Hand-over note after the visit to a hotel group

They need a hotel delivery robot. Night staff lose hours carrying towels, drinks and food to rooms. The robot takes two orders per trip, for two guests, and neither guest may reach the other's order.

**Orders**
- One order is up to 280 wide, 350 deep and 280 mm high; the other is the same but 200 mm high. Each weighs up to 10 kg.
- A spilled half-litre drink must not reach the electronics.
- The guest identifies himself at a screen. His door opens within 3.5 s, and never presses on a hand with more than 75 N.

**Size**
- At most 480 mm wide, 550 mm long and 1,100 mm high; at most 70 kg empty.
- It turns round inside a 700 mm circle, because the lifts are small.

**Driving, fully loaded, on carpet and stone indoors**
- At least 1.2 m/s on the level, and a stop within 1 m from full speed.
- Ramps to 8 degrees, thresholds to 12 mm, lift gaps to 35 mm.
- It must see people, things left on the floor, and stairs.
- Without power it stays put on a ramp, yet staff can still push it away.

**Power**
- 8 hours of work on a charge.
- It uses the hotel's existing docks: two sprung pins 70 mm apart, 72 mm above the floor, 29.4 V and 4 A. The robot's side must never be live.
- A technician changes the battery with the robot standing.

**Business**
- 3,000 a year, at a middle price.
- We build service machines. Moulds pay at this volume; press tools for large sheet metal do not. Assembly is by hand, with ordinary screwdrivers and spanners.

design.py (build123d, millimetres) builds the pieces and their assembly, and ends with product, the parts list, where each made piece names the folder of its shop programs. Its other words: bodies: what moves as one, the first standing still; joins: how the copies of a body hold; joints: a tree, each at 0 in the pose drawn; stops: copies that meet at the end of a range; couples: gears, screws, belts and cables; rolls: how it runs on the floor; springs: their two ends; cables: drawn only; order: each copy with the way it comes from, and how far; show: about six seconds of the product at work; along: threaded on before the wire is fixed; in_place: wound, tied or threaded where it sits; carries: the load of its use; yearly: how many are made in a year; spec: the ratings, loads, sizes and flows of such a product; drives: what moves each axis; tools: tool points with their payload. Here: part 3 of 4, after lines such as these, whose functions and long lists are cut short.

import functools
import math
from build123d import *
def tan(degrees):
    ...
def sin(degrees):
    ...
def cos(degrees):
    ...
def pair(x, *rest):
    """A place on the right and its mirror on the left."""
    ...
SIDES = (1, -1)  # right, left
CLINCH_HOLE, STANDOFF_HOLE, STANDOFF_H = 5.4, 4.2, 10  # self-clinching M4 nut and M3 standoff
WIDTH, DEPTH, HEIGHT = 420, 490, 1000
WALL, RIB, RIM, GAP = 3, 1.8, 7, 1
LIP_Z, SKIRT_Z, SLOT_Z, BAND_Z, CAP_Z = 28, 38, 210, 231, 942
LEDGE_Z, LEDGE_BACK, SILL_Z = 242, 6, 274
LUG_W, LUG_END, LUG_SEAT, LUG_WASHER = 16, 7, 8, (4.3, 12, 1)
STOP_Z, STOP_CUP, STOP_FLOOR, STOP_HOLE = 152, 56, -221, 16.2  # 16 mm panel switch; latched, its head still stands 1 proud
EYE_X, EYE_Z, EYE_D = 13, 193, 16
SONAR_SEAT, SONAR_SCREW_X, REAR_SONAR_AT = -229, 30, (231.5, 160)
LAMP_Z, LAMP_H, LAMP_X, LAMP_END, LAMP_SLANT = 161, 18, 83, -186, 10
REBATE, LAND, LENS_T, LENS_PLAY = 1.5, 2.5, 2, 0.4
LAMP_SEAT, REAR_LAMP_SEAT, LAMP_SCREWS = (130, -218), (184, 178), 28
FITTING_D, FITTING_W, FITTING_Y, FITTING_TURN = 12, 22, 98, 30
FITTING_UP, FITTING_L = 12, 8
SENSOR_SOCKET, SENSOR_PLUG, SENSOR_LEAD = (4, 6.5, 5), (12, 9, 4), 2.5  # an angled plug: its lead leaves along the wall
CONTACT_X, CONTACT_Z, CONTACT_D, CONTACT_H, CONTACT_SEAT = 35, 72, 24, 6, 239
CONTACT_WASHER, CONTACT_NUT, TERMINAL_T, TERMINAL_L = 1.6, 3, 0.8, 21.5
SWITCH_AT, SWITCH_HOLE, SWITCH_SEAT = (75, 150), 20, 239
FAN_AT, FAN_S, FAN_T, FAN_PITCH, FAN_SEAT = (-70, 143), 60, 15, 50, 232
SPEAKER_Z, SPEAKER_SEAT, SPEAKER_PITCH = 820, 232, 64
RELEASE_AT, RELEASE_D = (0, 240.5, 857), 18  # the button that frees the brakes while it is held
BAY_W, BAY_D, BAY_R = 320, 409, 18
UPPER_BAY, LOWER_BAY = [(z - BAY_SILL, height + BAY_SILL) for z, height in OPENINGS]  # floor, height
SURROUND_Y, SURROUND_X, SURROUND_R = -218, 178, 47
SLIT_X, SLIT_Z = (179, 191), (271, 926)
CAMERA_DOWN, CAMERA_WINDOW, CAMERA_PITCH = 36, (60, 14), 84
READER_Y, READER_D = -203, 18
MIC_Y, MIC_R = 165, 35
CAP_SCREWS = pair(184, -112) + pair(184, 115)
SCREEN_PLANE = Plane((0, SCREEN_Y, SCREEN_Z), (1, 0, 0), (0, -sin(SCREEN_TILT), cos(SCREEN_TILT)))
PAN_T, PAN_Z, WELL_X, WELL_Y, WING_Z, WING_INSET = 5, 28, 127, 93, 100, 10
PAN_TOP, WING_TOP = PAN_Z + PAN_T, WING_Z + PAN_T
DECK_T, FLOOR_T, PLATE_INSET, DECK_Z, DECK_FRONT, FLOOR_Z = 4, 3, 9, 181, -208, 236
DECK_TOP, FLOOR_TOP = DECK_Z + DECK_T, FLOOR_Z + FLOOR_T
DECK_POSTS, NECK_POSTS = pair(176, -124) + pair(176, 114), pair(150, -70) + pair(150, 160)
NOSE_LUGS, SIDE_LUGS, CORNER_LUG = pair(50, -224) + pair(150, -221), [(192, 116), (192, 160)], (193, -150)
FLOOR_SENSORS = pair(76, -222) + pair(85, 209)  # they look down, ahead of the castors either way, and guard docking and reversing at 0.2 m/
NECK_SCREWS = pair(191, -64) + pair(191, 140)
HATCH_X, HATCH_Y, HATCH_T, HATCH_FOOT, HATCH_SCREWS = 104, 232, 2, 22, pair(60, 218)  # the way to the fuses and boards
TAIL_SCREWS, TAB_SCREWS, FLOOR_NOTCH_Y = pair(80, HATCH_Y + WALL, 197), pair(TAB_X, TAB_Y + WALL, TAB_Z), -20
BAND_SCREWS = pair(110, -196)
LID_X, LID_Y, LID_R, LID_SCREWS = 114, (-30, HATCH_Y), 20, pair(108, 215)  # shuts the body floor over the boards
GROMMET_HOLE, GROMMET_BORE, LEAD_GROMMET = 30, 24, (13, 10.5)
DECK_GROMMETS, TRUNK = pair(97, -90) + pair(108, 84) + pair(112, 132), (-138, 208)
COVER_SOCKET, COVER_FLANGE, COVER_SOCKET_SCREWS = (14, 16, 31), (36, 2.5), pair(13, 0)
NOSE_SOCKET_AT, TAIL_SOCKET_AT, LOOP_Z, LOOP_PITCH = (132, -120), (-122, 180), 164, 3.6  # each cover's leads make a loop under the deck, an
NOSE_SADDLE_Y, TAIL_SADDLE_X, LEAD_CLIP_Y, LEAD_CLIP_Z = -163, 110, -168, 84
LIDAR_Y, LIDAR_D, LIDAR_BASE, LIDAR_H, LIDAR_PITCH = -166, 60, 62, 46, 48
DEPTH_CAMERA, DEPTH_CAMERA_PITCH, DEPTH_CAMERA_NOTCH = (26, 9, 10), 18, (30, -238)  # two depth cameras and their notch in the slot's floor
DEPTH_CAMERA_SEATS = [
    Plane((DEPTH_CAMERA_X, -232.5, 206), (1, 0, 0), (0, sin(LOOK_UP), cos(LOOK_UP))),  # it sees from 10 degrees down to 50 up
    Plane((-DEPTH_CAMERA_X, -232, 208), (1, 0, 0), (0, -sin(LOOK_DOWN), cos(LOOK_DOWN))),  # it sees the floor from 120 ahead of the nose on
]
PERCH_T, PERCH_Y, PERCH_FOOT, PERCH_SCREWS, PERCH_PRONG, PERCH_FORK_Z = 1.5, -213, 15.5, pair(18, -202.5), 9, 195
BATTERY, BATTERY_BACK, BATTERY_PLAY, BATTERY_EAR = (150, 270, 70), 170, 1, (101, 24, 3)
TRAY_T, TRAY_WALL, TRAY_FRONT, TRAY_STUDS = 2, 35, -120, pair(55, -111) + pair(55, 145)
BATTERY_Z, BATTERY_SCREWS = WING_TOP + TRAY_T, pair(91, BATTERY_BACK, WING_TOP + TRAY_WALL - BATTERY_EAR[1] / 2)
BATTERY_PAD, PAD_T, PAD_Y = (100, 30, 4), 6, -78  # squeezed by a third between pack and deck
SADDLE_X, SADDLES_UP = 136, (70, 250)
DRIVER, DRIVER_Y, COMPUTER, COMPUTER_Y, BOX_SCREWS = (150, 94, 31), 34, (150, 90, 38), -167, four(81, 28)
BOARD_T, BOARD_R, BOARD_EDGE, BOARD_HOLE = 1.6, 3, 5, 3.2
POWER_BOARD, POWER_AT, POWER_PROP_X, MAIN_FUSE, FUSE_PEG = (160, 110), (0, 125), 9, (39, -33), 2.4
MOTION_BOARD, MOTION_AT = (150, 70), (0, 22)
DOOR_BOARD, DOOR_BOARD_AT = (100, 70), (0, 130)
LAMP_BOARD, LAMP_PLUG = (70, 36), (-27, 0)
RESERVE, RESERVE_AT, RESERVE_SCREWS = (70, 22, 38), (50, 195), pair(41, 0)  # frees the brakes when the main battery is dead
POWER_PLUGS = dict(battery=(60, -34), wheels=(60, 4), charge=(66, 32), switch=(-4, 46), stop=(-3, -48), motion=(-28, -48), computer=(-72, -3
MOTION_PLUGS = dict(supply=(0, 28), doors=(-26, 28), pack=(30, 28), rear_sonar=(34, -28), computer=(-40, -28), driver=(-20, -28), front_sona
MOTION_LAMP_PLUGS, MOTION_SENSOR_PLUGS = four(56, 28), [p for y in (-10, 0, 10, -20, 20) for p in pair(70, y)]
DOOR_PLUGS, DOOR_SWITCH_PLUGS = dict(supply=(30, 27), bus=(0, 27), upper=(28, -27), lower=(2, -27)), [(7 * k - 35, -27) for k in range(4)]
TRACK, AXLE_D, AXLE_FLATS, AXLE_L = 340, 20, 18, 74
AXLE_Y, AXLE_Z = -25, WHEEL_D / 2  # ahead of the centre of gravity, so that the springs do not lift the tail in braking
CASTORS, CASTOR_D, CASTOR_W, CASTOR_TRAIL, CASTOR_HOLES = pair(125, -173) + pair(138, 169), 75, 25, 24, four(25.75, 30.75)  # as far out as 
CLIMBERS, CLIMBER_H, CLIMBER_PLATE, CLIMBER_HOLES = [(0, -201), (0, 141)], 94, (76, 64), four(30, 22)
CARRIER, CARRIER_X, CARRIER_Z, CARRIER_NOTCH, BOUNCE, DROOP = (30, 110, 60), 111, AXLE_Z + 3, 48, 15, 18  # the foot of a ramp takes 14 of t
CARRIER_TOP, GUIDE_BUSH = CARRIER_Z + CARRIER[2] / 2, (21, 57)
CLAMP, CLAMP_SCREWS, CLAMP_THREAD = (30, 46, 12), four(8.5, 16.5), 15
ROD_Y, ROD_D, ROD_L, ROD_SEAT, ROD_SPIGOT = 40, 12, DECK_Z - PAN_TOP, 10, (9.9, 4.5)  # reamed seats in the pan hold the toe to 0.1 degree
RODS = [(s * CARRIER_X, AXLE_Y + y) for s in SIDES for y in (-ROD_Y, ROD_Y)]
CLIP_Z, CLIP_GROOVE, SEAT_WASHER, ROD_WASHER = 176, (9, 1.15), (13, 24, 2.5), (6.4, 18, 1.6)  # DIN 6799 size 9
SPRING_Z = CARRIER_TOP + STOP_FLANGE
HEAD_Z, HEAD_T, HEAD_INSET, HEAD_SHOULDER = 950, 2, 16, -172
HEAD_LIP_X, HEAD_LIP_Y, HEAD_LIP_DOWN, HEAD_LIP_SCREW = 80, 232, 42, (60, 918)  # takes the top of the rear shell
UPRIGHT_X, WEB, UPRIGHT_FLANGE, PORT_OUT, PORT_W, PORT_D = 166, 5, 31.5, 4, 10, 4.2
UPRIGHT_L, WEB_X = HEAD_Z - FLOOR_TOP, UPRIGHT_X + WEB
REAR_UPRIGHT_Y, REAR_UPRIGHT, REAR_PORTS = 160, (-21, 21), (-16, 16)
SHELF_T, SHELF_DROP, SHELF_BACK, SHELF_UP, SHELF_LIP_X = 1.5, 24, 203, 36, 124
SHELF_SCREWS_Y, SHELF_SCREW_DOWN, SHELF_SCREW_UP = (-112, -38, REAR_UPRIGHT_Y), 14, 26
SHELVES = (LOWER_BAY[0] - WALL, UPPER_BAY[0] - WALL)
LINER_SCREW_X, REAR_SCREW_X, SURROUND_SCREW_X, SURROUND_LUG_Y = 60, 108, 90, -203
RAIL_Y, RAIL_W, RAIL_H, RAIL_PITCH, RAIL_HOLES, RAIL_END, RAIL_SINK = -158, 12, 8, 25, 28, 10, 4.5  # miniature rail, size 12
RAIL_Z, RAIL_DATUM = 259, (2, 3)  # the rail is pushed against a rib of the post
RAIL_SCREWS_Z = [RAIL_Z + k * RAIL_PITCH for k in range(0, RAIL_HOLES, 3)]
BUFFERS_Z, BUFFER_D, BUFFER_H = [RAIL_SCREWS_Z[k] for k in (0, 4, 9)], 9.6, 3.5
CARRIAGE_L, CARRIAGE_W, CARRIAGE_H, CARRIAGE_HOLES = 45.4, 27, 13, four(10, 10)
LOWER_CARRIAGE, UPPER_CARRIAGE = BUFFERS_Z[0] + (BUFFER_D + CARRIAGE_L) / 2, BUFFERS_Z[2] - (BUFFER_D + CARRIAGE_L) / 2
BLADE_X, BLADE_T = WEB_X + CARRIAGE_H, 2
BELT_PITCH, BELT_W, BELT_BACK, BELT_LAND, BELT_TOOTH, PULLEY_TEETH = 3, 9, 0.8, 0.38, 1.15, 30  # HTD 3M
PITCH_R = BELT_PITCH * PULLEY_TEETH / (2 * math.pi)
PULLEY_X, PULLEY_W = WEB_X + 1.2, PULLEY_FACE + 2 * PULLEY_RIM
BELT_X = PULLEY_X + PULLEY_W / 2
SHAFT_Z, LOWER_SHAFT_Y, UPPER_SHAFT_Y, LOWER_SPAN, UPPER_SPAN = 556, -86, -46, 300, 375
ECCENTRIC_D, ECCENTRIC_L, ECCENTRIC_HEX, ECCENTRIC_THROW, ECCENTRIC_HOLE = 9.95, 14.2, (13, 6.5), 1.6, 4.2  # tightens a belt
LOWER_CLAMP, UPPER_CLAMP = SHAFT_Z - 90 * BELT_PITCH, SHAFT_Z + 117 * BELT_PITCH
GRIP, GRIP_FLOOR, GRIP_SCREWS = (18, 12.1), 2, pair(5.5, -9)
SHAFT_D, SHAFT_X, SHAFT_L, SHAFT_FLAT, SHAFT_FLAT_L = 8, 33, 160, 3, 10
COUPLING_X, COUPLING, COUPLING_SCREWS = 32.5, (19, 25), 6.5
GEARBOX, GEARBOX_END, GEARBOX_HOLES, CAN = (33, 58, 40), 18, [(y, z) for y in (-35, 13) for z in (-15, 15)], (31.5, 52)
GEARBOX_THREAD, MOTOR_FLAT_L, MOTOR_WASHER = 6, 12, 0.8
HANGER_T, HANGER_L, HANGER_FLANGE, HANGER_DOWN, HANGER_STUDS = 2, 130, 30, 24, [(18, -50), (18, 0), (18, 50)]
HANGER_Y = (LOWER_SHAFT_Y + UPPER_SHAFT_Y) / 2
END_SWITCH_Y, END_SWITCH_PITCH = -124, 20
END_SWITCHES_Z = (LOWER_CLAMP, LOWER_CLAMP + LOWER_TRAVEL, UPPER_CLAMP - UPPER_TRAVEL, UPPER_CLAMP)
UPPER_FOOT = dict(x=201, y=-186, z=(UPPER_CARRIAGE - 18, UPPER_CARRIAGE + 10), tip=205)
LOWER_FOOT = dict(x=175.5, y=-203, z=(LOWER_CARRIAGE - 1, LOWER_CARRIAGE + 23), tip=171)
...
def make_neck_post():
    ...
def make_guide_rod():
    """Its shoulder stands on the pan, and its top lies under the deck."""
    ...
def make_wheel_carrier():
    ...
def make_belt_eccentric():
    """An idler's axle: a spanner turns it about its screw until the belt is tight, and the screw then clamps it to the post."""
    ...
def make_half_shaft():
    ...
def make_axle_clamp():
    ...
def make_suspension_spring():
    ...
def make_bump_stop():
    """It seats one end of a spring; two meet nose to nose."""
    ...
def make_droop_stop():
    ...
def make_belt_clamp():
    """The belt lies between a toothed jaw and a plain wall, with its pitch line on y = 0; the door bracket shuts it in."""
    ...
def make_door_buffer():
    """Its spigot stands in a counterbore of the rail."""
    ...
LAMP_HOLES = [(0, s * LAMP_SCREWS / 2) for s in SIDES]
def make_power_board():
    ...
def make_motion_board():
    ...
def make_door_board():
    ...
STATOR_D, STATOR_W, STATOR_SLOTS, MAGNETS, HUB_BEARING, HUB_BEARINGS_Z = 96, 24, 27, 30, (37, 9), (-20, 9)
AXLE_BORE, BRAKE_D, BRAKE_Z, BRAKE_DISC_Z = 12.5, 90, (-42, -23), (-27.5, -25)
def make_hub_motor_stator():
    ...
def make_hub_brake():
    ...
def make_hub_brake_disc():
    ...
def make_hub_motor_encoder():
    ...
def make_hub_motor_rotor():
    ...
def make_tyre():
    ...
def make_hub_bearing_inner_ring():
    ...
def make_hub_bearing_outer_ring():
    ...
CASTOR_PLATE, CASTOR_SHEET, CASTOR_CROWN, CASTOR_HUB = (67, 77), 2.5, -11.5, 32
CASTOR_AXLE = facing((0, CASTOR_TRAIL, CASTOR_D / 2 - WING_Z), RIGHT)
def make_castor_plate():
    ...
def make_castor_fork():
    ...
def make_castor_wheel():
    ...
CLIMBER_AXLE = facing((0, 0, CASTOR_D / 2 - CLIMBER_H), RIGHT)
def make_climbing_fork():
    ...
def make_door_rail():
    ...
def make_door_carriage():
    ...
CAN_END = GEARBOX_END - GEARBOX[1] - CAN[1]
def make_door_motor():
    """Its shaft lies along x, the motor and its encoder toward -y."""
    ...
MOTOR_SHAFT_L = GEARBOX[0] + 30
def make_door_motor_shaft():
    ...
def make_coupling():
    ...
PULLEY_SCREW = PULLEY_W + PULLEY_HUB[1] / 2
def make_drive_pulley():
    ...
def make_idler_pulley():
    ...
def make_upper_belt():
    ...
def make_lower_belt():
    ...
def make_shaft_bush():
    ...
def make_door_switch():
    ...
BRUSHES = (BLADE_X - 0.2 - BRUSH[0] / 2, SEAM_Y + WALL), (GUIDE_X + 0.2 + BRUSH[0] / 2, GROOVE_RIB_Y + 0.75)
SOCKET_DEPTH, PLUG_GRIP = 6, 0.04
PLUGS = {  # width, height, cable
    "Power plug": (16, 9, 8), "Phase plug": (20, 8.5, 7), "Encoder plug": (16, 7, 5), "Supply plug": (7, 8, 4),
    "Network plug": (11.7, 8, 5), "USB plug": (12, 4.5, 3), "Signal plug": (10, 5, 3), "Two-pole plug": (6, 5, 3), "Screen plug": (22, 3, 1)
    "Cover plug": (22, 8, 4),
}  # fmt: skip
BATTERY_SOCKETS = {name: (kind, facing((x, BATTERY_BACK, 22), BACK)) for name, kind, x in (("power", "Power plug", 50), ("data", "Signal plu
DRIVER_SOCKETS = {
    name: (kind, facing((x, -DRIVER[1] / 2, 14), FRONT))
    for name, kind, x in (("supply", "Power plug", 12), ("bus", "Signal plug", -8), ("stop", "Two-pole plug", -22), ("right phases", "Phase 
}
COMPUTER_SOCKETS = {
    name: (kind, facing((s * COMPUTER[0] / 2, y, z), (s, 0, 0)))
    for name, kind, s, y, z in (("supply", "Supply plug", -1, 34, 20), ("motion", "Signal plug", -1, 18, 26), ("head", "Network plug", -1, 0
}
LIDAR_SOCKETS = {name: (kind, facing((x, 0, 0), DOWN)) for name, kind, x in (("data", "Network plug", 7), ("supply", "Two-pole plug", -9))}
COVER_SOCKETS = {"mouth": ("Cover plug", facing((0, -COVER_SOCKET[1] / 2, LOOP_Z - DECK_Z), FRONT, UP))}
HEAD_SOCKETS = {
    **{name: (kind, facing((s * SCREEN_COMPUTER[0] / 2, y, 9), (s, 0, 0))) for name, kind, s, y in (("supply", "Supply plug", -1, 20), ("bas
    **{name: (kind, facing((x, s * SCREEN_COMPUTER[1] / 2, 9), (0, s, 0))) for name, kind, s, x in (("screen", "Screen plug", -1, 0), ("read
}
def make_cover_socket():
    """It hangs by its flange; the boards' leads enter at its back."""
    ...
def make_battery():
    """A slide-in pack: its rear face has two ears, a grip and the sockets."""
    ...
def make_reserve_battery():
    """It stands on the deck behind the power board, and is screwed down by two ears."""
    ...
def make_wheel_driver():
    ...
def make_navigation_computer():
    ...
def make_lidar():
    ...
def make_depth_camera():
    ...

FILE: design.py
def grommet(t, hole_d=GROMMET_HOLE, bore_d=GROMMET_BORE):
    bore, hole, lip = bore_d / 2, hole_d / 2, hole_d / 2 + 2
    return turned((bore, 2), (lip, 2), (lip, 0), (hole, 0), (hole, -t), (lip, -t), (hole, -t - 2), (bore, -t - 2))


def make_deck_grommet():
    return grommet(DECK_T)


def make_floor_grommet():
    return grommet(FLOOR_T)


def make_head_grommet():
    return grommet(HEAD_T)


def make_post_grommet():
    return grommet(WEB, *LEAD_GROMMET)


SADDLE, LEAD_CLIP, SADDLE_FOOT = (27, 27), (7, 3), 2


def wire_saddle(inside, wall, foot):
    """A ring on an adhesive foot; the cables snap in through its slit."""
    with BuildPart() as saddle:
        with BuildSketch(Plane.XZ):
            with Locations((0, SADDLE_FOOT + inside[1] / 2)):
                RectangleRounded(inside[0] + 2 * wall, inside[1] + 2 * wall, 2 * wall)
                RectangleRounded(*inside, wall, mode=Mode.SUBTRACT)
                Rectangle(1, inside[1], align=(Align.CENTER, Align.MIN), mode=Mode.SUBTRACT)
        extrude(amount=3, both=True)
        Box(foot, foot, SADDLE_FOOT, align=STANDING)
    return saddle.part


def make_cable_saddle():
    return wire_saddle(SADDLE, 1.5, 19)


def make_lead_clip():
    return wire_saddle(LEAD_CLIP, 1, 12)


def make_ring_terminal():
    with BuildPart() as terminal:
        Cylinder(6, TERMINAL_T, align=STANDING)
        Box(12, 3, TERMINAL_T, align=(Align.MIN, Align.CENTER, Align.MIN))
        add(facing((0, 0, 2), RIGHT).location * ring(3.2, 4.9, 11, TERMINAL_L))
        Hole(3.2)
    return terminal.part


# Fasteners


def screw(d, length, head, key):
    """A shank under a head given by its profile, with a hexagon socket."""
    top = head[-1][1]
    with BuildPart() as body:
        add(turned((0, -length), (0.38 * d, -length), (d / 2, 0.12 * d - length), (d / 2, 0), *head, (0, top)))
        with BuildSketch(Plane.XY.offset(top)):
            RegularPolygon(key / 2, 6, major_radius=False)
        extrude(amount=-0.35 * d, mode=Mode.SUBTRACT)
    return body.part


def button_screw(d, length):  # ISO 7380
    r, k = {3: 2.85, 4: 3.8, 5: 4.75, 6: 5.25, 8: 7}[d], 0.55 * d
    return screw(d, length, [(r, 0), (r, 0.15 * k), (0.9 * r, 0.4 * k), (0.5 * r, k)], {3: 2, 4: 2.5, 5: 3, 6: 4, 8: 5}[d])


def cap_screw(length):  # ISO 4762 M3
    return screw(3, length, [(2.75, 0), (2.75, 2.7), (2.5, 3)], 2.5)


def tapping_screw(d, length):
    return screw(d, length, [(0.95 * d, 0), (0.95 * d, 0.48 * d), (0.62 * d, 0.83 * d)], 0.7 * d)


SET_SCREW_L = 6


def make_set_screw():  # ISO 4026
    with BuildPart() as grub:
        Cylinder(2, SET_SCREW_L, align=HANGING)
        chamfer(grub.edges().sort_by(Axis.Z)[0], 0.45)
        with BuildSketch():
            RegularPolygon(1, 6, major_radius=False)
        extrude(amount=-2.3, mode=Mode.SUBTRACT)
    return grub.part


def nut(d, flats, high):
    with BuildPart() as body:
        with BuildSketch():
            RegularPolygon(flats / 2, 6, major_radius=False)
        extrude(amount=high)
        Hole(d / 2)
    return body.part


def make_clinch_nut():
    return turned((2, -0.9), (CLINCH_HOLE / 2, -0.9), (CLINCH_HOLE / 2, 0), (3.95, 0), (3.95, 2), (2, 2))


def clinch_stud(length, d=4):
    return turned((0, 0), (d / 2, 0), (d / 2, length - 0.12 * d), (0.39 * d, length), (0, length))


def make_spring_clip():  # DIN 6799
    with BuildPart() as clip:
        with BuildSketch():
            Circle(9.25)
            Circle(CLIP_GROOVE[0] / 2, mode=Mode.SUBTRACT)
            Polygon((0, 3.7), (0, -3.7), (10, -4.5), (10, 4.5), align=None, mode=Mode.SUBTRACT)
        extrude(amount=1.1)
    return clip.part


# Where the copies stand; right comes before left, and lower before upper


def at(points, way=UP, along=None):
    return [facing(p, way, along).location for p in points]


def level(places, z, way=UP):
    return at([(x, y, z) for x, y in places], way)


def sideways(x, places, along=DOWN, way=1):
    """On both sides at each (y, z), looking outward, or inward if way is -1."""
    return [facing((s * x, y, z), (s * way, 0, 0), along).location for y, z in places for s in SIDES]


def on(places, holes, z=0, flip=False):
    return [p * Pos(x, y, z) * Rot(180 * flip, 0, 0) for p in places for x, y in holes]


MIDDLE = [(0, 0)]
BOARD_Z = DECK_Z + STANDOFF_H
HUBS = sideways(TRACK / 2, [(AXLE_Y, AXLE_Z)])
CASTOR_TOPS, CLIMBER_TOPS = level(CASTORS, WING_Z), level(CLIMBERS, WING_Z)
CARRIAGES = sideways(WEB_X, [(RAIL_Y, LOWER_CARRIAGE), (RAIL_Y, UPPER_CARRIAGE)], UP)
GRIPS = [facing((s * BLADE_X, y - PITCH_R, z), (s, 0, 0), (0, 0, -s)).location for y, z in ((LOWER_SHAFT_Y, LOWER_CLAMP), (UPPER_SHAFT_Y, UPPER_CLAMP)) for s in SIDES]
LAMPS = [facing((s * LAMP_SEAT[0], LAMP_SEAT[1] + BOARD_T, LAMP_Z), FRONT, (s, 0, 0)).location for s in SIDES] + sideways(REAR_LAMP_SEAT[0] - BOARD_T, [(REAR_LAMP_SEAT[1], LAMP_Z)], BACK)
CAMERAS = [liner_place(bay) * camera_seat(bay).location for bay in (LOWER_BAY, UPPER_BAY)]
STOP, RELEASE = facing((0, STOP_FLOOR, STOP_Z), FRONT).location, facing(RELEASE_AT, BACK).location
SONARS = at([(0, SONAR_SEAT, EYE_Z)], FRONT) + at([(0, *REAR_SONAR_AT)], BACK)
DEPTH_CAMERAS = [seat.offset(PERCH_T).location for seat in DEPTH_CAMERA_SEATS]
RANGERS = FITTINGS + [facing((x, y, WING_Z), DOWN, (x, 0, 0)) for x, y in FLOOR_SENSORS]
NOSE_SADDLE, TAIL_SADDLE = nose_wall(NOSE_SADDLE_Y, LOOP_Z, BACK), back_wall(TAIL_SADDLE_X, LOOP_Z)
NOSE_CLIP, SIDE_CLIP = nose_wall(LEAD_CLIP_Y, LEAD_CLIP_Z, UP), facing((WIDTH / 2 - WALL, FITTING_Y, LEAD_CLIP_Z), LEFT, FRONT)
POWER, MOTION = level([POWER_AT, MOTION_AT], BOARD_Z)
DOORS = facing((*DOOR_BOARD_AT, SHELVES[1] - STANDOFF_H), DOWN, LEFT).location
SPEAKER = facing((0, SPEAKER_SEAT, SPEAKER_Z), BACK).location
READER = on_cap(0, READER_Y).location
SADDLES = [(LOWER_BAY, -1, SADDLES_UP[0]), (LOWER_BAY, -1, sum(SADDLES_UP) / 2)] + [(UPPER_BAY, s, z) for s in SIDES for z in SADDLES_UP]
TERMINAL_Y = CONTACT_SEAT - WALL - CONTACT_WASHER - CONTACT_NUT
ANTENNAS = pair(110, 135) + [(110, 168)]
SET_SCREW_X = (COUPLING_X - COUPLING_SCREWS, COUPLING_X + COUPLING_SCREWS, PULLEY_X + PULLEY_SCREW)
BOXES = {
    "Battery": (Pos(0, 0, BATTERY_Z), BATTERY_SOCKETS),
    "Wheel driver": (Pos(0, DRIVER_Y, PAN_TOP), DRIVER_SOCKETS),
    "Navigation computer": (Pos(0, COMPUTER_Y, WING_TOP), COMPUTER_SOCKETS),
    "Screen computer": (Pos(0, SCREEN_COMPUTER_Y, HEAD_Z + HEAD_T), HEAD_SOCKETS),
    "Lidar": (Pos(0, LIDAR_Y, DECK_TOP), LIDAR_SOCKETS),
    "Right cover socket": (Pos(*NOSE_SOCKET_AT, DECK_Z), COVER_SOCKETS),
    "Left cover socket": (Pos(-NOSE_SOCKET_AT[0], NOSE_SOCKET_AT[1], DECK_Z), COVER_SOCKETS),
    "Rear cover socket": (Pos(*TAIL_SOCKET_AT, DECK_Z) * Rot(0, 0, 180), COVER_SOCKETS),
}
SOCKETS = {(box, name): (kind, place * p.location) for box, (place, sockets) in BOXES.items() for name, (kind, p) in sockets.items()}

AT = {
    **{kind: [place for own, place in SOCKETS.values() if own == kind] for kind in PLUGS},
    "Castor screw": level(CASTOR_SCREWS, WING_Z - CASTOR_SHEET, DOWN),
    "Castor nut": level(CASTOR_SCREWS, WING_TOP),
    "Climbing stud": level(CLIMBER_STUDS, WING_TOP, DOWN),
    "Climbing nut": level(CLIMBER_STUDS, WING_Z - CASTOR_SHEET, DOWN),
    "Tray stud": level(TRAY_STUDS, BATTERY_Z, DOWN),
    "Tray nut": level(TRAY_STUDS, WING_Z, DOWN),
    "Battery nut": at([(x, y - BATTERY_EAR[2] - TRAY_T, z) for x, y, z in BATTERY_SCREWS], FRONT),
    "Battery screw": at(BATTERY_SCREWS, BACK),
    "Guide rod": level(RODS, PAN_TOP),
    "Rod washer": level(RODS, PAN_Z, DOWN),
    "Droop stop": level(RODS, PAN_TOP),
    "Guide bush": level(RODS, CARRIER_Z - GUIDE_BUSH[1] / 2),
    "Axle screw": level([p for s in SIDES for p in shifted(CLAMP_SCREWS, (s * CARRIER_X, AXLE_Y))], AXLE_Z + AXLE_FLATS / 2 + CLAMP[2]),
    "Bump stop": level(RODS, CARRIER_TOP) + level(RODS, CLIP_Z - SEAT_WASHER[2], DOWN),
    "Suspension spring": level(RODS, SPRING_Z),
    "Spring washer": level(RODS, CLIP_Z - SEAT_WASHER[2]),
    "Spring clip": [facing((x, y, CLIP_Z), UP, (-x, 0, 0)).location for x, y in RODS],
    "Pan screw": level(RODS, PAN_Z - ROD_WASHER[2], DOWN) + level(DECK_POSTS, WING_Z, DOWN),
    "Chassis screw": level(DRIVER_SCREWS, PAN_TOP + 2) + level(COMPUTER_SCREWS, WING_TOP + 2),
    "Deck screw": level(DECK_POSTS + RODS, DECK_TOP),
    "Neck post screw": level(NECK_POSTS, DECK_Z, DOWN),
    "Floor screw": level(NECK_POSTS, FLOOR_TOP),
    "Neck screw": level(NECK_SCREWS, DECK_TOP + WALL),
    "Lidar screw": level(shifted(LIDAR_SCREWS, (0, LIDAR_Y)), DECK_Z, DOWN),
    "Socket screw": level(SOCKET_SCREWS, DECK_Z - COVER_FLANGE[1], DOWN),
    "Depth camera screw": on(DEPTH_CAMERAS, pair(DEPTH_CAMERA_PITCH / 2, 0), -PERCH_T, True),
    "Camera bracket screw": level(PERCH_SCREWS, DECK_TOP + PERCH_T),

    "Deck standoff": level(DECK_STANDOFFS, DECK_Z),
    "Shelf standoff": level(SHELF_STANDOFFS, SHELVES[1], DOWN),
    "Deck board screw": level(DECK_STANDOFFS, BOARD_Z + BOARD_T),
    "Reserve battery screw": level(shifted(RESERVE_SCREWS, RESERVE_AT), DECK_TOP + 2),
    "Door board screw": on([DOORS], board_holes(DOOR_BOARD), BOARD_T),
    "Deck grommet": level(DECK_GROMMETS, DECK_TOP),
    "Floor grommet": level([TRUNK], FLOOR_TOP),
    "Floor nut": level(BAND_SCREWS + LID_SCREWS, FLOOR_Z, DOWN) + level(pair(*CORNER_LUG), FLOOR_TOP),
    "Head plate nut": level(HEAD_NUTS, HEAD_Z, DOWN) + at([(x, HEAD_LIP_Y, z) for x, _, z in HEAD_LIP_SCREWS], FRONT),
    "Hatch nut": at([(x, HATCH_Y - HATCH_T, z) for x, _, z in TAIL_SCREWS], FRONT),
    "Hatch screw": level(HATCH_SCREWS, DECK_TOP + HATCH_T),
    "Board cover screw": level(LID_SCREWS, FLOOR_TOP + FLOOR_T),
    "Cable saddle": [liner_place(bay) * facing((s * SADDLE_X, BAY_D + WALL, z), BACK).location for bay, s, z in SADDLES],
    "Cover saddle": [p.location for p in (NOSE_SADDLE, mirrored(NOSE_SADDLE), TAIL_SADDLE)],
    "Lead clip": [q.location for p in (NOSE_CLIP, SIDE_CLIP) for q in (p, mirrored(p))],
    "Head grommet": level(pair(*TRUNK), HEAD_Z + HEAD_T),
    "Upright screw": level(PORTS, FLOOR_Z, DOWN),
    "Head plate screw": level(PORTS, HEAD_Z + HEAD_T),
    "Band screw": level(BAND_SCREWS, LEDGE_Z),
    "Lower shelf nut": [p.location for p in shelf_nuts(SHELVES[0], False)],
    "Upper shelf nut": [p.location for p in shelf_nuts(SHELVES[1], True)],
    "Shelf screw": sideways(WEB_X, [(y, z - SHELF_SCREW_DOWN) for z in SHELVES for y in SHELF_SCREWS_Y]),
    "Shelf stud": level(SHELF_STUDS, SHELVES[1], DOWN),
    "Motor bracket nut": level(SHELF_STUDS, HANGER_Z - HANGER_T, DOWN),
    "Door motor washer": at([(GEARBOX[0] / 2 + HANGER_T, y, z) for y, z in MOTOR_SCREWS], RIGHT),
    "Door motor screw": at([(GEARBOX[0] / 2 + HANGER_T + MOTOR_WASHER, y, z) for y, z in MOTOR_SCREWS], RIGHT),
    "Coupling": sideways(COUPLING_X, SHAFTS),
    "Half shaft": sideways(SHAFT_X, SHAFTS),
    "Shaft bush": sideways(WEB_X, SHAFTS),
    "Drive pulley": sideways(PULLEY_X, SHAFTS),
    "Set screw": at([(s * x, y, z - SHAFT_FLAT - SET_SCREW_L) for y, z in SHAFTS for s in SIDES for x in SET_SCREW_X], DOWN),
    "Idler pulley": sideways(PULLEY_X, IDLERS),
    "Belt eccentric": sideways(WEB_X, IDLERS, BACK),
    "Idler screw": sideways(WEB_X + ECCENTRIC_L + ECCENTRIC_HEX[1], IDLER_SCREWS),
    "Post grommet": at([(WEB_X, *SWITCH_LEADS)], RIGHT),
    "Rail screw": sideways(WEB_X + RAIL_H - RAIL_SINK, [(RAIL_Y, z) for z in RAIL_SCREWS_Z if z not in BUFFERS_Z]),
    "Door buffer": sideways(WEB_X + RAIL_H, [(RAIL_Y, z) for z in BUFFERS_Z]),
    "Buffer screw": sideways(WEB_X + RAIL_H + BUFFER_H, [(RAIL_Y, z) for z in BUFFERS_Z]),
    "Door switch": at([(WEB_X, END_SWITCH_Y, z) for z in END_SWITCHES_Z], RIGHT, UP),
    "Door switch screw": at([(WEB_X + 3.5, y, z) for y, z in SWITCH_SCREWS], RIGHT),
    "Carriage screw": on(CARRIAGES, CARRIAGE_HOLES, CARRIAGE_H + BLADE_T),
    "Belt clamp screw": on(GRIPS, GRIP_SCREWS, BLADE_T),
    "Door screw": at([(s * f["x"], f["y"] + BLADE_T, z) for f in (LOWER_FOOT, UPPER_FOOT) for s in SIDES for z in f["z"]], BACK),
    "Door guide screw": at([p for s in SIDES for p in pair(UPPER_FOOT["x"], UPPER_FOOT["y"] + GUIDE_T, GUIDE_Z + s * GUIDE_PITCH / 2)], BACK),
    "Liner screw": at([p for z in SHELVES for p in pair(LINER_SCREW_X, SHELF_BACK + SHELF_T, z + SHELF_SCREW_UP)], BACK),
    "Cargo camera": CAMERAS,
    "Cargo camera screw": on(CAMERAS, pair(CAMERA_PITCH / 2, 0), 2),
    "Brush strip": at([p for x, y in BRUSHES for p in pair(x, y, sum(SLIT_Z) / 2)], BACK),
    "Surround screw": at(pair(SURROUND_SCREW_X, SURROUND_Y, SHELVES[1] - SHELF_SCREW_DOWN), FRONT) + level(pair(SURROUND_SCREW_X, SURROUND_LUG_Y), HEAD_Z + HEAD_T + WALL),
    "Screen computer screw": level(shifted(HEAD_SCREWS, (0, SCREEN_COMPUTER_Y)), HEAD_Z + HEAD_T + 2),
    "Cap screw": level(CAP_SCREWS, HEAD_Z, DOWN),
    "Antenna": [on_cap(x, y, WALL).location for x, y in ANTENNAS],
    "Lamp screw": on(LAMPS, LAMP_HOLES, flip=True),
    "Skirt sensor": [p.location for p in RANGERS],
    "Skirt sensor nut": [p.offset(-WALL - 0.6 * (k < 2)).location * Rot(180, 0, 0) for k, p in enumerate(FITTINGS)] + level(FLOOR_SENSORS, WING_TOP),
    "Sensor plug": [p.offset(-FITTING_L).location for p in RANGERS],
    "Ultrasonic sensor screw": on(SONARS, pair(SONAR_SCREW_X, 0), -2.5, True),
    "Speaker screw": on([SPEAKER], pair(SPEAKER_PITCH / 2, 0), -2, True),
    "Fan screw": at([(x, y - 2.5, z) for x, y, z in FAN_SCREWS], FRONT),
    "Charging contact": at(CONTACTS, BACK),
    "Contact washer": on(at(CONTACTS, BACK), MIDDLE, -WALL, True),
    "Contact nut": on(at(CONTACTS, BACK), MIDDLE, -WALL - CONTACT_WASHER, True),
    "Ring terminal": at(pair(CONTACT_X, TERMINAL_Y, CONTACT_Z), FRONT, UP),
    "Terminal nut": at(pair(CONTACT_X, TERMINAL_Y - TERMINAL_T, CONTACT_Z), FRONT),
    "Side shell washer": at([p for x, y, z in SIDE_SHELL_LUGS for p in pair(x, y, z - WALL)], DOWN),
    "Side shell screw": at([p for x, y, z in SIDE_SHELL_LUGS for p in pair(x, y, z - WALL - LUG_WASHER[2])], DOWN),
    "Front cover washer": level(NOSE_LUGS, WING_Z - WALL, DOWN),
    "Front cover screw": level(NOSE_LUGS, WING_Z - WALL - LUG_WASHER[2], DOWN),
    "Rear cover screw": at(TAIL_SCREWS + TAB_SCREWS, BACK),
    "Rear shell screw": at(REAR_SCREWS, BACK),
}

# Cables


def lead(d, colour, *corners, start="frame"):
    """A cable through corners, each rounded to a little over three diameters."""
    points = [Vector(p) for p in corners]
    ways = [(b - a).normalized() for a, b in zip(points, points[1:])]
    through = [(points[0], ways[0])]
    for p, a, b in zip(points[1:], ways, ways[1:]):
        cut = 3.3 * d * max(tan(a.get_angle(b) / 2), 0.3)
        through += [(p - a * cut, a), (p + b * cut, b)]
    through.append((points[-1], ways[-1]))
    return {"d": d, "finish": f"{colour} rubber", "through": [["frame" if k else start, list(p), list(way)] for k, (p, way) in enumerate(through)]}


def plug(place, xy, rise=25):
    """From a board's plug straight up."""
    return [(place * Pos(*xy, BOARD_T + h)).position for h in (0.5, rise)]


def into(box, name, run=32):
    """Straight through a plug to the floor of its socket."""
    return [(SOCKETS[box, name][1] * Pos(0, 0, z)).position for z in (run, -SOCKET_DEPTH)]


def through_deck(grommet, turn, z=160, rise=25):
    """Down through a grommet of the deck, at one of the places round its bore."""
    x, y = DECK_GROMMETS[grommet]
    return [(x + 7.5 * cos(turn), y + 7.5 * sin(turn), v) for v in (BOARD_Z + BOARD_T + rise, z)]


def trunk(turn, z0, z1, side=1):
    return [(side * TRUNK[0] + 7 * cos(turn), TRUNK[1] + 7 * sin(turn), z) for z in (z0, z1)]


def flipped(s, corners):
    """Corners that are given for the right side, on side s."""
    return [(s * x, y, z) for x, y, z in corners]


def from_sensor(k, run=14):
    return [(AT["Sensor plug"][k] * Pos(x, 0, -SENSOR_PLUG[2] / 2)).position for x in (0, run)]


def up_clip(clip, aside=0, run=10):
    return [clip.from_local_coords((aside, y, SADDLE_FOOT + LEAD_CLIP[1] / 2)) for y in (-run, run)]


def skirt_lead(k, s, grommet):
    """From a sensor in a side shell."""
    rise = flipped(s, [*up_clip(SIDE_CLIP), (WIDTH / 2 - RIM, FITTING_Y, 140), (140, FITTING_Y, 140)])
    return lead(SENSOR_LEAD, "grey", *from_sensor(k), *rise, *through_deck(grommet, 270 + 70 * s, 140)[::-1], *plug(MOTION, MOTION_SENSOR_PLUGS[k])[::-1])


def floor_lead(k, grommet, turn):
    """It lies between the nuts of a castor."""
    x, y = CASTORS[k]
    start, bend = from_sensor(len(FITTINGS) + k, abs(x - FLOOR_SENSORS[k][0]))
    return lead(SENSOR_LEAD, "grey", start, bend, (x, y, bend.Z), *through_deck(grommet, turn, 140)[::-1], *plug(MOTION, MOTION_SENSOR_PLUGS[len(FITTINGS) + k])[::-1])


def cover_leads(socket, s, grommet, loop, *leads):
    """A cover's leads run one above the other through their loop to its plug, and from the socket's back to the boards."""
    mouth, cables = SOCKETS[socket, "mouth"][1], []
    for k, (d, colour, on_cover, turn, to_board) in enumerate(leads):
        z = LOOP_Z + (k - (len(leads) - 1) / 2) * LOOP_PITCH
        axis = lambda *runs: [(p.X, p.Y, z) for p in [(mouth * Pos(0, 0, run)).position for run in runs]]
        climb = [] if turn is None else through_deck(grommet, turn, z - 3)[::-1]
        cables.append(lead(d, colour, *flipped(s, [*on_cover, *[(x, y, z) for x, y in loop]]), *axis(abs(loop[-1][1] - mouth.position.Y), -SOCKET_DEPTH)))
        cables.append(lead(d, colour, *axis(SOCKET_DEPTH - COVER_SOCKET[1], -2 * COVER_SOCKET[1]), *climb, *to_board))
    return cables


def nose_leads(k, s, *own):
    """Two skirt sensors and a lamp on each side."""
    x, lamp = WIDTH / 2 - RIM - 1, (LAMP_SEAT[0] + LAMP_PLUG[0], LAMP_SEAT[1] - 2, LAMP_Z)
    over = [(x - 4, LEAD_CLIP_Y, 128), (150, -200, 135), (150, NOSE_LOOP[0][1], LOOP_Z - 3)]
    to_board = lambda place: plug(MOTION, place)[::-1]
    side = [*from_sensor(2), (x, -140, SKIRT_Z + FITTING_UP + 14), *up_clip(NOSE_CLIP, -1.5, 18)]
    return cover_leads(
        COVERS[k], s, k, NOSE_LOOP, own[0],
        (SENSOR_LEAD, "grey", [*from_sensor(0), *up_clip(NOSE_CLIP, 1.5), *over], 270 + 80 * s, to_board(MOTION_SENSOR_PLUGS[k])),
        (SENSOR_LEAD, "grey", side + over, 270 + 105 * s, to_board(MOTION_SENSOR_PLUGS[k + 2])),
        (4, "white", [lamp, (78, *lamp[1:]), (78, -190, LAMP_Z + 3)], 270 + 55 * s, to_board(MOTION_LAMP_PLUGS[k])),
        *own[1:],
    )  # fmt: skip


def wheel_leads(s, hand, grommet):
    """Phases and encoder leave through the axle, the brake from its back; each makes a loop that follows the suspension."""
    end, start = s * (TRACK / 2 - AXLE_L), f"{hand} carrier"
    phases, encoder, brake = AXLE_Y - 2.6, AXLE_Y + 3.6, AXLE_Z + BRAKE_D / 2 - 7
    return [
        lead(7, "black", (end, phases, AXLE_Z), (s * 72, phases, AXLE_Z), (s * 72, phases - 47, 84), *into(WHEELS, f"{hand} phases", 62), start=start),
        lead(5, "grey", (end, encoder, AXLE_Z), (s * 56, encoder, AXLE_Z), (s * 56, encoder - 35, AXLE_Z), *into(WHEELS, f"{hand} encoder", 41), start=start),
        lead(3, "red", (s * (TRACK / 2 + BRAKE_Z[0]), AXLE_Y, brake), (s * 87, AXLE_Y, brake), (s * 87, 70, brake), *through_deck(grommet, 90 + 80 * s, 135)[::-1], *plug(POWER, POWER_PLUGS[f"{hand}_brake"])[::-1], start=start),
    ]


def camera_lead(camera, socket):
    """Down between the bracket's prongs, and back under the deck."""
    way, start = Plane(camera).y_dir, (camera * Pos(0, DEPTH_CAMERA[1] / 2, DEPTH_CAMERA[2] / 2)).position
    bend, (turn, end) = start + way * (PERCH_Y - 3 - start.Y) / way.Y, into(BASE, socket, 22)
    return lead(3, "black", start, bend, (bend.X, bend.Y, DECK_Z - 7), (bend.X, turn.Y + 12, DECK_Z - 7), (turn.X, turn.Y + 12, DECK_Z - 7), turn, end)


def switch_lead(k):
    (hole, z), y = SWITCH_LEADS, END_SWITCH_Y
    s, x, out = (1 if k > 1 else -1), WEB_X + 5, k in (0, 3)
    down = [(x, y, END_SWITCHES_Z[k] - 14 * s)] + [(x, y, z + 80 * s), (x, y - 6.2, z + 55 * s), (x, y - 6.2, z + 14 * s)] * out
    y, z = hole - 2.5 * out, z + 1.5 * s
    return lead(2, "grey", *down, (x, y, z), (120, y, z), (100, y + 20, SHAFT_Z + 24), *plug(DOORS, DOOR_SWITCH_PLUGS[k])[::-1])


FRONT_RIGHT, FRONT_LEFT, REAR_RIGHT, REAR_LEFT, TAIL_RIGHT, TAIL_LEFT = range(6)
NECK_Z, MID_Z, TOP_Z = BOARD_Z + BOARD_T + 25, SHELVES[1] - STANDOFF_H - BOARD_T - 25, HEAD_Z + 13
WELL_Z, PACK_Z = [SOCKETS[socket][1].position.Z for socket in (("Wheel driver", "supply"), ("Battery", "power"))]
HEAD_BACK = SCREEN_COMPUTER_Y + SCREEN_COMPUTER[1] / 2
GROUND_SCREW = DRIVER_SCREWS[2]
PACK, WHEELS, BASE, HEAD, SCANNER, *COVERS = BOXES
NOSE_LOOP = [(170, -207), (190, -207), (190, -142), (161, -142), (161, -199)]  # the front cover comes 130 forward on it
TAIL_LOOP = [(96, 213), (130, 213), (130, 182), (-40, 182), (-96, 211)]  # the rear cover comes 180 back on it
STOP_LEAD = [(3, STOP_FLOOR + 32, STOP_Z), (3, STOP_FLOOR + 50, STOP_Z), (70, -185, STOP_Z), (85, -207, STOP_Z)]

# Rails:  24 V pack, 2 x 3.3 mm2 -> 30 A fuse of the power board; the pack's BMS reports charge, current and heat to the motion board by RS485.
#         24 V drive, 20 A, precharged and then through the drive relay -> wheel driver (2 x 3.3 mm2, set to draw 2 x 9 A at most) and, behind a 5 A fuse, the door board (2 x 0.64 A) and the brakes (2 x 0.75 A).
#         24 V logic, 5 A, through the main switch -> 12 V 3.5 A (both computers, lidar, fan and lamps: 3.1 A at most, a plug each) and 5 V 1 A (motion board, small sensors).
#         Charge, 29.4 V 4 A: contacts -> fuse -> blocking diodes -> resting contact of the charge relay -> pack. The contacts are never live, and the pack charges with the main switch off.
# Ground: one plated hole of the power board -> deck, and by a bonding wire -> a tapped hole of the painted pan.
# Stop:   one opening contact goes to the wheel driver's stop input: the motors brake on the controller's ramp, which keeps all castors down, and stand within 1.2 s.
#         The other cuts the drive relay's coil. Two capacitors hold it for 1.4 s, in which a closing door backs off too; it then cuts drives and brakes, and the motion board sees the rail fall, or reports a welded contact.
# Brakes: 2 x 8 N m hold 194 N, against 140 N loaded on 10 degrees. Their springs apply them at standstill, or if the supply fails. The button in the rear shell frees them while it is held, also with the main switch off.
#         If the pack is dead, the reserve battery feeds them through a diode and that button. The power board keeps it charged, and reports its voltage to the motion board.
# Wheels: phases (3 x 1.5 mm2) and Hall sensors with encoder of each hub motor -> wheel driver, in two leads; brake -> power board; driver -> motion board by RS485.
# Doors:  each worm gear motor and its encoder -> a bridge of the door board; four end switches -> door board; door board -> motion board by RS485.
# Base:   front and rear ultrasonic pairs, six skirt and four floor sensors and four lamps -> motion board, a plug each; two depth cameras -> navigation computer by USB, which feeds them;
#         lidar -> navigation computer by Ethernet, and -> power board for its 12 V; fan -> power board.
# Covers: all that sits on the rear cover (10 cores) passes one plug, and all on the front cover (14 and 10 cores) two.
# Head:   screen, reader, microphones, antennas, speaker and cargo cameras -> screen computer -> navigation computer by Ethernet.
CABLES = [
    lead(8, "red", *into(PACK, "power", 36)[::-1], (DECK_GROMMETS[TAIL_RIGHT][0], BATTERY_BACK + 36, PACK_Z), *through_deck(TAIL_RIGHT, 110, PACK_Z, 30)[::-1], *plug(POWER, POWER_PLUGS["battery"], 30)[::-1]),
    lead(3, "grey", *into(PACK, "data", 22)[::-1], (DECK_GROMMETS[TAIL_LEFT][0], BATTERY_BACK + 22, PACK_Z), *through_deck(TAIL_LEFT, 300, PACK_Z)[::-1], (-92, 62, NECK_Z), *plug(MOTION, MOTION_PLUGS["pack"])[::-1]),
    lead(8, "red", *plug(POWER, POWER_PLUGS["wheels"], 30), (86, 70, NECK_Z + 8), *through_deck(FRONT_RIGHT, 135, 160, 30), (87, -80, 110), (87, -80, WELL_Z), *into(WHEELS, "supply", 67)),
    *wheel_leads(1, "right", REAR_RIGHT),
    *wheel_leads(-1, "left", REAR_LEFT),
    lead(3, "grey", *plug(MOTION, MOTION_PLUGS["driver"]), *through_deck(FRONT_LEFT, 45), (-89, -83, 110), (-89, -83, WELL_Z), *into(WHEELS, "bus", 70)),
    *nose_leads(
        0, 1,
        (4, "yellow", STOP_LEAD, 295, [(72, -40, NECK_Z), *plug(POWER, POWER_PLUGS["stop"])[::-1]]),
        (3, "grey", [(20, SONAR_SEAT + 7, EYE_Z + 3), (44, SONAR_SEAT + 9, EYE_Z + 3), (44, SONAR_SEAT + 9, 170), (85, -208, 170)], 40, plug(MOTION, MOTION_PLUGS["front_sonar"])[::-1]),
    ),
    *nose_leads(1, -1, (3, "yellow", STOP_LEAD, None, [(-110, -106, 150), (-84, -106, 150), (-84, -79, 150), (-84, -79, WELL_Z), *into(WHEELS, "stop", 66)])),
    *cover_leads(
        COVERS[2], 1, TAIL_LEFT, TAIL_LOOP,
        (4, "red", [(SWITCH_AT[0], SWITCH_SEAT - 21, SWITCH_AT[1] + 3.5)], 20, plug(POWER, POWER_PLUGS["switch"])[::-1]),
        *[(3, colour, [(x, TERMINAL_Y - 2, CONTACT_Z + TERMINAL_L - 9), (x, TERMINAL_Y - 2, 122), (44 + x / 7, 211, LOOP_Z)], turn, plug(POWER, POWER_PLUGS["charge"])[::-1]) for (x, _, _), colour, turn in zip(CONTACTS, ("red", "black"), (50, 75))],
        (3, "grey", [(12, REAR_SONAR_AT[0] - 8, REAR_SONAR_AT[1] + 4), (12, 212, REAR_SONAR_AT[1] + 4)], 100, plug(MOTION, MOTION_PLUGS["rear_sonar"])[::-1]),
        (2.5, "red", [(FAN_AT[0] + FAN_S / 2 - 1, 220, FAN_AT[1] + 6), (-28, 218, FAN_AT[1] + 6), (0, 213, 170)], 125, plug(POWER, POWER_PLUGS["fan"])[::-1]),
    ),
    lead(3, "red", *plug(POWER, POWER_PLUGS["release"]), *trunk(290, NECK_Z, RELEASE_AT[2] - 10), (-40, RELEASE_AT[1] - 30, RELEASE_AT[2]), (-5, RELEASE_AT[1] - 30, RELEASE_AT[2])),
    lead(3, "red", (RESERVE_AT[0], RESERVE_AT[1] - RESERVE[1] / 2, NECK_Z), *plug(POWER, POWER_PLUGS["reserve"])[::-1]),
    lead(4, "red", *plug(POWER, POWER_PLUGS["computer"]), *through_deck(FRONT_LEFT, 345, 125), *into(BASE, "supply", 24)),
    lead(2, "green", *plug(POWER, POWER_HOLES[0]), *through_deck(REAR_RIGHT, 235, 60), (*GROUND_SCREW, 60), (*GROUND_SCREW, PAN_TOP)),
    lead(5, "grey", *plug(POWER, POWER_PLUGS["motion"]), *plug(MOTION, MOTION_PLUGS["supply"])[::-1]),
    lead(3, "grey", *plug(MOTION, MOTION_PLUGS["computer"]), *through_deck(FRONT_LEFT, 315, 131), *into(BASE, "motion", 28)),
    lead(5, "blue", *into(SCANNER, "data", 26)[::-1], (112, LIDAR_Y, 162), *into(BASE, "lidar", 37)),
    lead(3, "red", *plug(POWER, POWER_PLUGS["lidar"]), *through_deck(FRONT_LEFT, 15, 165), (-84, -120, 165), *into(SCANNER, "supply", 20)),
    *[camera_lead(*ends) for ends in zip(DEPTH_CAMERAS, ("camera", "floor camera"))],
    *[lead(4, "white", *plug(MOTION, MOTION_LAMP_PLUGS[k]), *through_deck(k, 90 - 45 * s, LAMP_Z), (s * 150, 130, LAMP_Z), (s * (REAR_LAMP_SEAT[0] + 2), 130, LAMP_Z), (s * (REAR_LAMP_SEAT[0] + 2), REAR_LAMP_SEAT[1] + LAMP_PLUG[0], LAMP_Z)) for k, s in enumerate(SIDES, REAR_RIGHT)],
    skirt_lead(4, 1, REAR_RIGHT),
    skirt_lead(5, -1, REAR_LEFT),
    *[floor_lead(k, *way) for k, way in enumerate([(FRONT_RIGHT, 260), (FRONT_LEFT, 245), (TAIL_RIGHT, 20), (TAIL_LEFT, 170)])],
    lead(5, "red", *plug(POWER, POWER_PLUGS["doors"]), *trunk(0, NECK_Z, MID_Z), *plug(DOORS, DOOR_PLUGS["supply"])[::-1]),
    lead(3, "grey", *plug(MOTION, MOTION_PLUGS["doors"]), (-88, 60, NECK_Z + 8), *trunk(230, NECK_Z, MID_Z), *plug(DOORS, DOOR_PLUGS["bus"])[::-1]),
    lead(4, "black", *plug(DOORS, DOOR_PLUGS["upper"]), (-50, UPPER_SHAFT_Y - CAN_END + 6, SHAFT_Z), (1.5 - CAN[0] / 2, UPPER_SHAFT_Y - CAN_END + 6, SHAFT_Z)),
    lead(4, "black", *plug(DOORS, DOOR_PLUGS["lower"]), (-55, 20, MID_Z), (-55, -120, MID_Z), (-50, LOWER_SHAFT_Y + CAN_END - 6, SHAFT_Z), (1.5 - CAN[0] / 2, LOWER_SHAFT_Y + CAN_END - 6, SHAFT_Z)),
    *[switch_lead(k) for k in range(4)],
    lead(4, "red", *plug(POWER, POWER_PLUGS["head"]), *trunk(80, NECK_Z, TOP_Z + 5), *into(HEAD, "supply", 45)),
    lead(5, "blue", *into(BASE, "head", 34)[::-1], *through_deck(FRONT_LEFT, 280, 136)[::-1], (-125, 100, NECK_Z + 8), *trunk(160, NECK_Z, TOP_Z + 7), *into(HEAD, "base", 45)),
    *[lead(3, "black", (p * Pos(CAMERA_WINDOW[0] / 2, 0, 4)).position, (p * Pos(40, 0, 9)).position, *trunk(90 + 90 * k, p.position.Z, TOP_Z + 3, -1), *into(HEAD, ("lower", "upper")[k], 45 + 8 * k)) for k, p in enumerate(CAMERAS)],
    lead(2.5, "red", (26, SPEAKER_SEAT - 5, SPEAKER_Z + 11), *trunk(0, SPEAKER_Z + 11, TOP_Z + 3, -1), *into(HEAD, "speaker", 61)),
    lead(1, "orange", SCREEN_PLANE.from_local_coords((0, 20, -REBATE - 5)), *into(HEAD, "screen", 44)),
    lead(2, "grey", (READER * Pos(0, 7, -8)).position, (0, -170, TOP_Z - 3), *into(HEAD, "reader", 44)),
    lead(2, "grey", on_cap(0, MIC_Y - 12, WALL + 5.5).origin, *into(HEAD, "microphones")),
    *[lead(1.2, "black", on_cap(x, y - 2.5, WALL + 1.6).origin, (x * 45 / y, 105, TOP_Z), (x * 45 / y, HEAD_BACK, TOP_Z)) for x, y in ANTENNAS],
]


def many(piece, places):
    return [place * piece for place in places]


if __name__ == "__main__":
    m3x5, m4x8, m4x10, m5x12, m6x12, m6x25, m8x20 = (button_screw(*size) for size in ((3, 5), (4, 8), (4, 10), (5, 12), (6, 12), (6, 25), (8, 20)))
    m3x8, m3x16, st29, st35 = cap_screw(8), cap_screw(16), tapping_screw(2.9, 9.5), tapping_screw(3.5, 9.5)
    clinch_nut, standoff, lug_washer = make_clinch_nut(), ring(3, STANDOFF_HOLE, 0, STANDOFF_H), washer(*LUG_WASHER)
    cover_socket = make_cover_socket()
    assembly = Compound(children=[
        Pos() * make_chassis_pan(),  # Chassis pan-1
        *many(make_castor_plate(), CASTOR_TOPS),  # Castor plate
        *many(make_castor_fork(), CASTOR_TOPS),  # Castor fork
        *many(make_castor_wheel(), [p * CASTOR_AXLE.location for p in CASTOR_TOPS]),  # Castor wheel
        *many(m8x20, AT["Castor screw"]),  # Castor screw
        *many(nut(8, 13, 9.2), AT["Castor nut"]),  # Castor nut
        *many(make_climbing_fork(), CLIMBER_TOPS),  # Climbing fork
        *many(make_castor_wheel(), [p * CLIMBER_AXLE.location for p in CLIMBER_TOPS]),  # Climbing wheel
        *many(clinch_stud(18, 6), AT["Climbing stud"]),  # Climbing stud
        *many(nut(6, 10, 7), AT["Climbing nut"]),  # Climbing nut
        *many(make_guide_rod(), AT["Guide rod"]),  # Guide rod
        *many(washer(*ROD_WASHER), AT["Rod washer"]),  # Rod washer
        *many(make_wheel_carrier(), level(pair(CARRIER_X, AXLE_Y), CARRIER_Z)),  # Wheel carrier
        *many(ring(ROD_D + 0.04, GUIDE_BUSH[0] - 0.03, 0, GUIDE_BUSH[1]), AT["Guide bush"]),  # Guide bush
        *many(make_axle_clamp(), level(pair(CARRIER_X, AXLE_Y), AXLE_Z + AXLE_FLATS / 2)),  # Axle clamp
        *many(m6x25, AT["Axle screw"]),  # Axle screw
        *many(make_hub_brake(), HUBS),  # Hub brake
        *many(make_hub_brake_disc(), HUBS),  # Hub brake disc
        *many(make_hub_motor_stator(), HUBS),  # Hub motor stator
        *many(make_hub_motor_encoder(), HUBS),  # Hub motor encoder
        *many(make_hub_motor_rotor(), HUBS),  # Hub motor rotor
        *many(make_hub_bearing_inner_ring(), [p * Pos(0, 0, z) for p in HUBS for z in HUB_BEARINGS_Z]),  # Hub bearing inner ring
        *many(make_hub_bearing_outer_ring(), [p * Pos(0, 0, z) for p in HUBS for z in HUB_BEARINGS_Z]),  # Hub bearing outer ring
        *many(make_tyre(), HUBS),  # Tyre
        *many(make_droop_stop(), AT["Droop stop"]),  # Droop stop
        *many(make_bump_stop(), AT["Bump stop"]),  # Bump stop
        *many(make_suspension_spring(), AT["Suspension spring"]),  # Suspension spring
        *many(washer(*SEAT_WASHER), AT["Spring washer"]),  # Spring washer
        *many(make_spring_clip(), AT["Spring clip"]),  # Spring clip
        *many(make_deck_post(), level(DECK_POSTS, WING_TOP)),  # Deck post
        *many(m6x12, AT["Pan screw"]),  # Pan screw

        BOXES["Battery"][0] * make_battery(),  # Battery-1
        *many(m4x8, AT["Battery screw"]),  # Battery screw
        Pos(0, PAD_Y, DECK_Z - PAD_T) * make_battery_pad(),  # Battery pad-1
        Pos(0, 0, WING_TOP) * make_battery_tray(),  # Battery tray-1
        *many(clinch_nut, AT["Battery nut"]),  # Battery nut
        *many(clinch_stud(15), AT["Tray stud"]),  # Tray stud
        *many(nut(4, 7, 5), AT["Tray nut"]),  # Tray nut
        BOXES["Wheel driver"][0] * make_wheel_driver(),  # Wheel driver-1
        BOXES["Navigation computer"][0] * make_navigation_computer(),  # Navigation computer-1
        *many(m4x8, AT["Chassis screw"]),  # Chassis screw
        Pos(0, 0, DECK_Z) * make_deck(),  # Deck-1
        *many(m6x12, AT["Deck screw"]),  # Deck screw
        *many(make_deck_grommet(), AT["Deck grommet"]),  # Deck grommet
        BOXES["Lidar"][0] * make_lidar(),  # Lidar-1
        *many(m3x8, AT["Lidar screw"]),  # Lidar screw
        BOXES["Right cover socket"][0] * cover_socket,  # Right cover socket-1
        BOXES["Left cover socket"][0] * cover_socket,  # Left cover socket-1
        BOXES["Rear cover socket"][0] * cover_socket,  # Rear cover socket-1
        *many(m4x8, AT["Socket screw"]),  # Socket screw
        *many(standoff, AT["Deck standoff"]),  # Deck standoff
        POWER * make_power_board(),  # Power board-1
        MOTION * make_motion_board(),  # Motion board-1
        *many(m3x5, AT["Deck board screw"]),  # Deck board screw
        Pos(*RESERVE_AT, DECK_TOP) * make_reserve_battery(),  # Reserve battery-1
        *many(m4x8, AT["Reserve battery screw"]),  # Reserve battery screw
        Pos() * make_neck(),  # Neck-1
        *many(m4x8, AT["Neck screw"]),  # Neck screw
        Pos(0, HATCH_Y, DECK_TOP) * make_neck_hatch(),  # Neck hatch-1
        *many(clinch_nut, AT["Hatch nut"]),  # Hatch nut
        *many(m4x8, AT["Hatch screw"]),  # Hatch screw
        *many(make_neck_post(), level(NECK_POSTS, DECK_TOP)),  # Neck post
        *many(m6x12, AT["Neck post screw"]),  # Neck post screw
        Pos(0, 0, FLOOR_Z) * make_body_floor(),  # Body floor-1
        *many(m6x12, AT["Floor screw"]),  # Floor screw
        *many(clinch_nut, AT["Floor nut"]),  # Floor nut
        *many(make_floor_grommet(), AT["Floor grommet"]),  # Floor grommet
        Pos(0, 0, FLOOR_TOP) * make_spill_dam(),  # Spill dam-1
        Pos(0, 0, FLOOR_TOP) * make_board_cover(),  # Board cover-1
        *many(m4x10, AT["Board cover screw"]),  # Board cover screw
        Pos() * make_camera_bracket(),  # Camera bracket-1
        *many(m4x8, AT["Camera bracket screw"]),  # Camera bracket screw
        *many(make_depth_camera(), DEPTH_CAMERAS),  # Depth camera
        *many(m3x5, AT["Depth camera screw"]),  # Depth camera screw
        Pos(UPRIGHT_X, 0, FLOOR_TOP) * make_right_door_post(),  # Right door post-1
        Pos(-UPRIGHT_X, 0, FLOOR_TOP) * make_left_door_post(),  # Left door post-1
        *many(make_rear_upright(), [facing((s * UPRIGHT_X, REAR_UPRIGHT_Y, FLOOR_TOP), UP, (s, 0, 0)).location for s in SIDES]),  # Rear upright
        *many(m5x12, AT["Upright screw"]),  # Upright screw
        Pos() * make_band(),  # Band-1
        *many(m4x8, AT["Band screw"]),  # Band screw
        *many(make_shelf(), [Pos(0, 0, z) for z in SHELVES]),  # Shelf
        *many(clinch_nut, AT["Lower shelf nut"]),  # Lower shelf nut
        *many(clinch_nut, AT["Upper shelf nut"]),  # Upper shelf nut
        *many(m4x10, AT["Shelf screw"]),  # Shelf screw
        *many(clinch_stud(10), AT["Shelf stud"]),  # Shelf stud
        *many(standoff, AT["Shelf standoff"]),  # Shelf standoff
        DOORS * make_door_board(),  # Door board-1
        *many(m3x5, AT["Door board screw"]),  # Door board screw
        Pos(GEARBOX[0] / 2, HANGER_Y, HANGER_Z) * make_motor_bracket(),  # Motor bracket-1
        *many(nut(4, 7, 5), AT["Motor bracket nut"]),  # Motor bracket nut
        *many(make_door_motor(), [facing((0, y, z), (0, 0, s)).location for s, (y, z) in zip(SIDES, SHAFTS)]),  # Door motor
        *many(make_door_motor_shaft(), at([(-MOTOR_SHAFT_L / 2, y, z) for y, z in SHAFTS], RIGHT, DOWN)),  # Door motor shaft
        *many(ring(4.3, 9, 0, MOTOR_WASHER), AT["Door motor washer"]),  # Door motor washer
        *many(m4x8, AT["Door motor screw"]),  # Door motor screw
        *many(make_coupling(), AT["Coupling"]),  # Coupling
        *many(make_half_shaft(), AT["Half shaft"]),  # Half shaft
        *many(make_shaft_bush(), AT["Shaft bush"]),  # Shaft bush
        *many(make_drive_pulley(), AT["Drive pulley"]),  # Drive pulley
        *many(make_set_screw(), AT["Set screw"]),  # Set screw
        *many(make_idler_pulley(), AT["Idler pulley"]),  # Idler pulley
        *many(make_belt_eccentric(), AT["Belt eccentric"]),  # Belt eccentric
        *many(button_screw(4, 25), AT["Idler screw"]),  # Idler screw
        *many(make_post_grommet(), AT["Post grommet"]),  # Post grommet
        *many(make_lower_belt(), sideways(BELT_X - BELT_W / 2, SHAFTS[:1], DOWN)),  # Lower belt
        *many(make_upper_belt(), sideways(BELT_X - BELT_W / 2, SHAFTS[1:], UP)),  # Upper belt
        *many(make_door_rail(), sideways(WEB_X, [(RAIL_Y, RAIL_Z)], UP)),  # Door rail
        *many(make_door_carriage(), CARRIAGES),  # Door carriage
        *many(m3x8, AT["Rail screw"]),  # Rail screw
        *many(make_door_buffer(), AT["Door buffer"]),  # Door buffer
        *many(m3x16, AT["Buffer screw"]),  # Buffer screw
        *many(make_door_switch(), AT["Door switch"]),  # Door switch
        *many(m3x8, AT["Door switch screw"]),  # Door switch screw
        Pos(BLADE_X, RAIL_Y, LOWER_CARRIAGE) * make_right_lower_bracket(),  # Right lower bracket-1
        Pos(-BLADE_X, RAIL_Y, LOWER_CARRIAGE) * make_left_lower_bracket(),  # Left lower bracket-1
        Pos(BLADE_X, RAIL_Y, UPPER_CARRIAGE) * make_right_upper_bracket(),  # Right upper bracket-1
        Pos(-BLADE_X, RAIL_Y, UPPER_CARRIAGE) * make_left_upper_bracket(),  # Left upper bracket-1
        *many(m3x5, AT["Carriage screw"]),  # Carriage screw
        *many(make_belt_clamp(), GRIPS),  # Belt clamp
        *many(st29, AT["Belt clamp screw"]),  # Belt clamp screw
        Pos() * make_lower_door(),  # Lower door-1
        Pos() * make_upper_door(),  # Upper door-1
        *many(st29, AT["Door screw"]),  # Door screw
        *many(make_door_guide(), [Pos(0, 0, GUIDE_Z) * Rot(0, turn, 0) for turn in (0, 180)]),  # Door guide
        *many(st29, AT["Door guide screw"]),  # Door guide screw
        liner_place(LOWER_BAY) * make_lower_liner(),  # Lower liner-1
        liner_place(UPPER_BAY) * make_upper_liner(),  # Upper liner-1
        *many(st35, AT["Liner screw"]),  # Liner screw
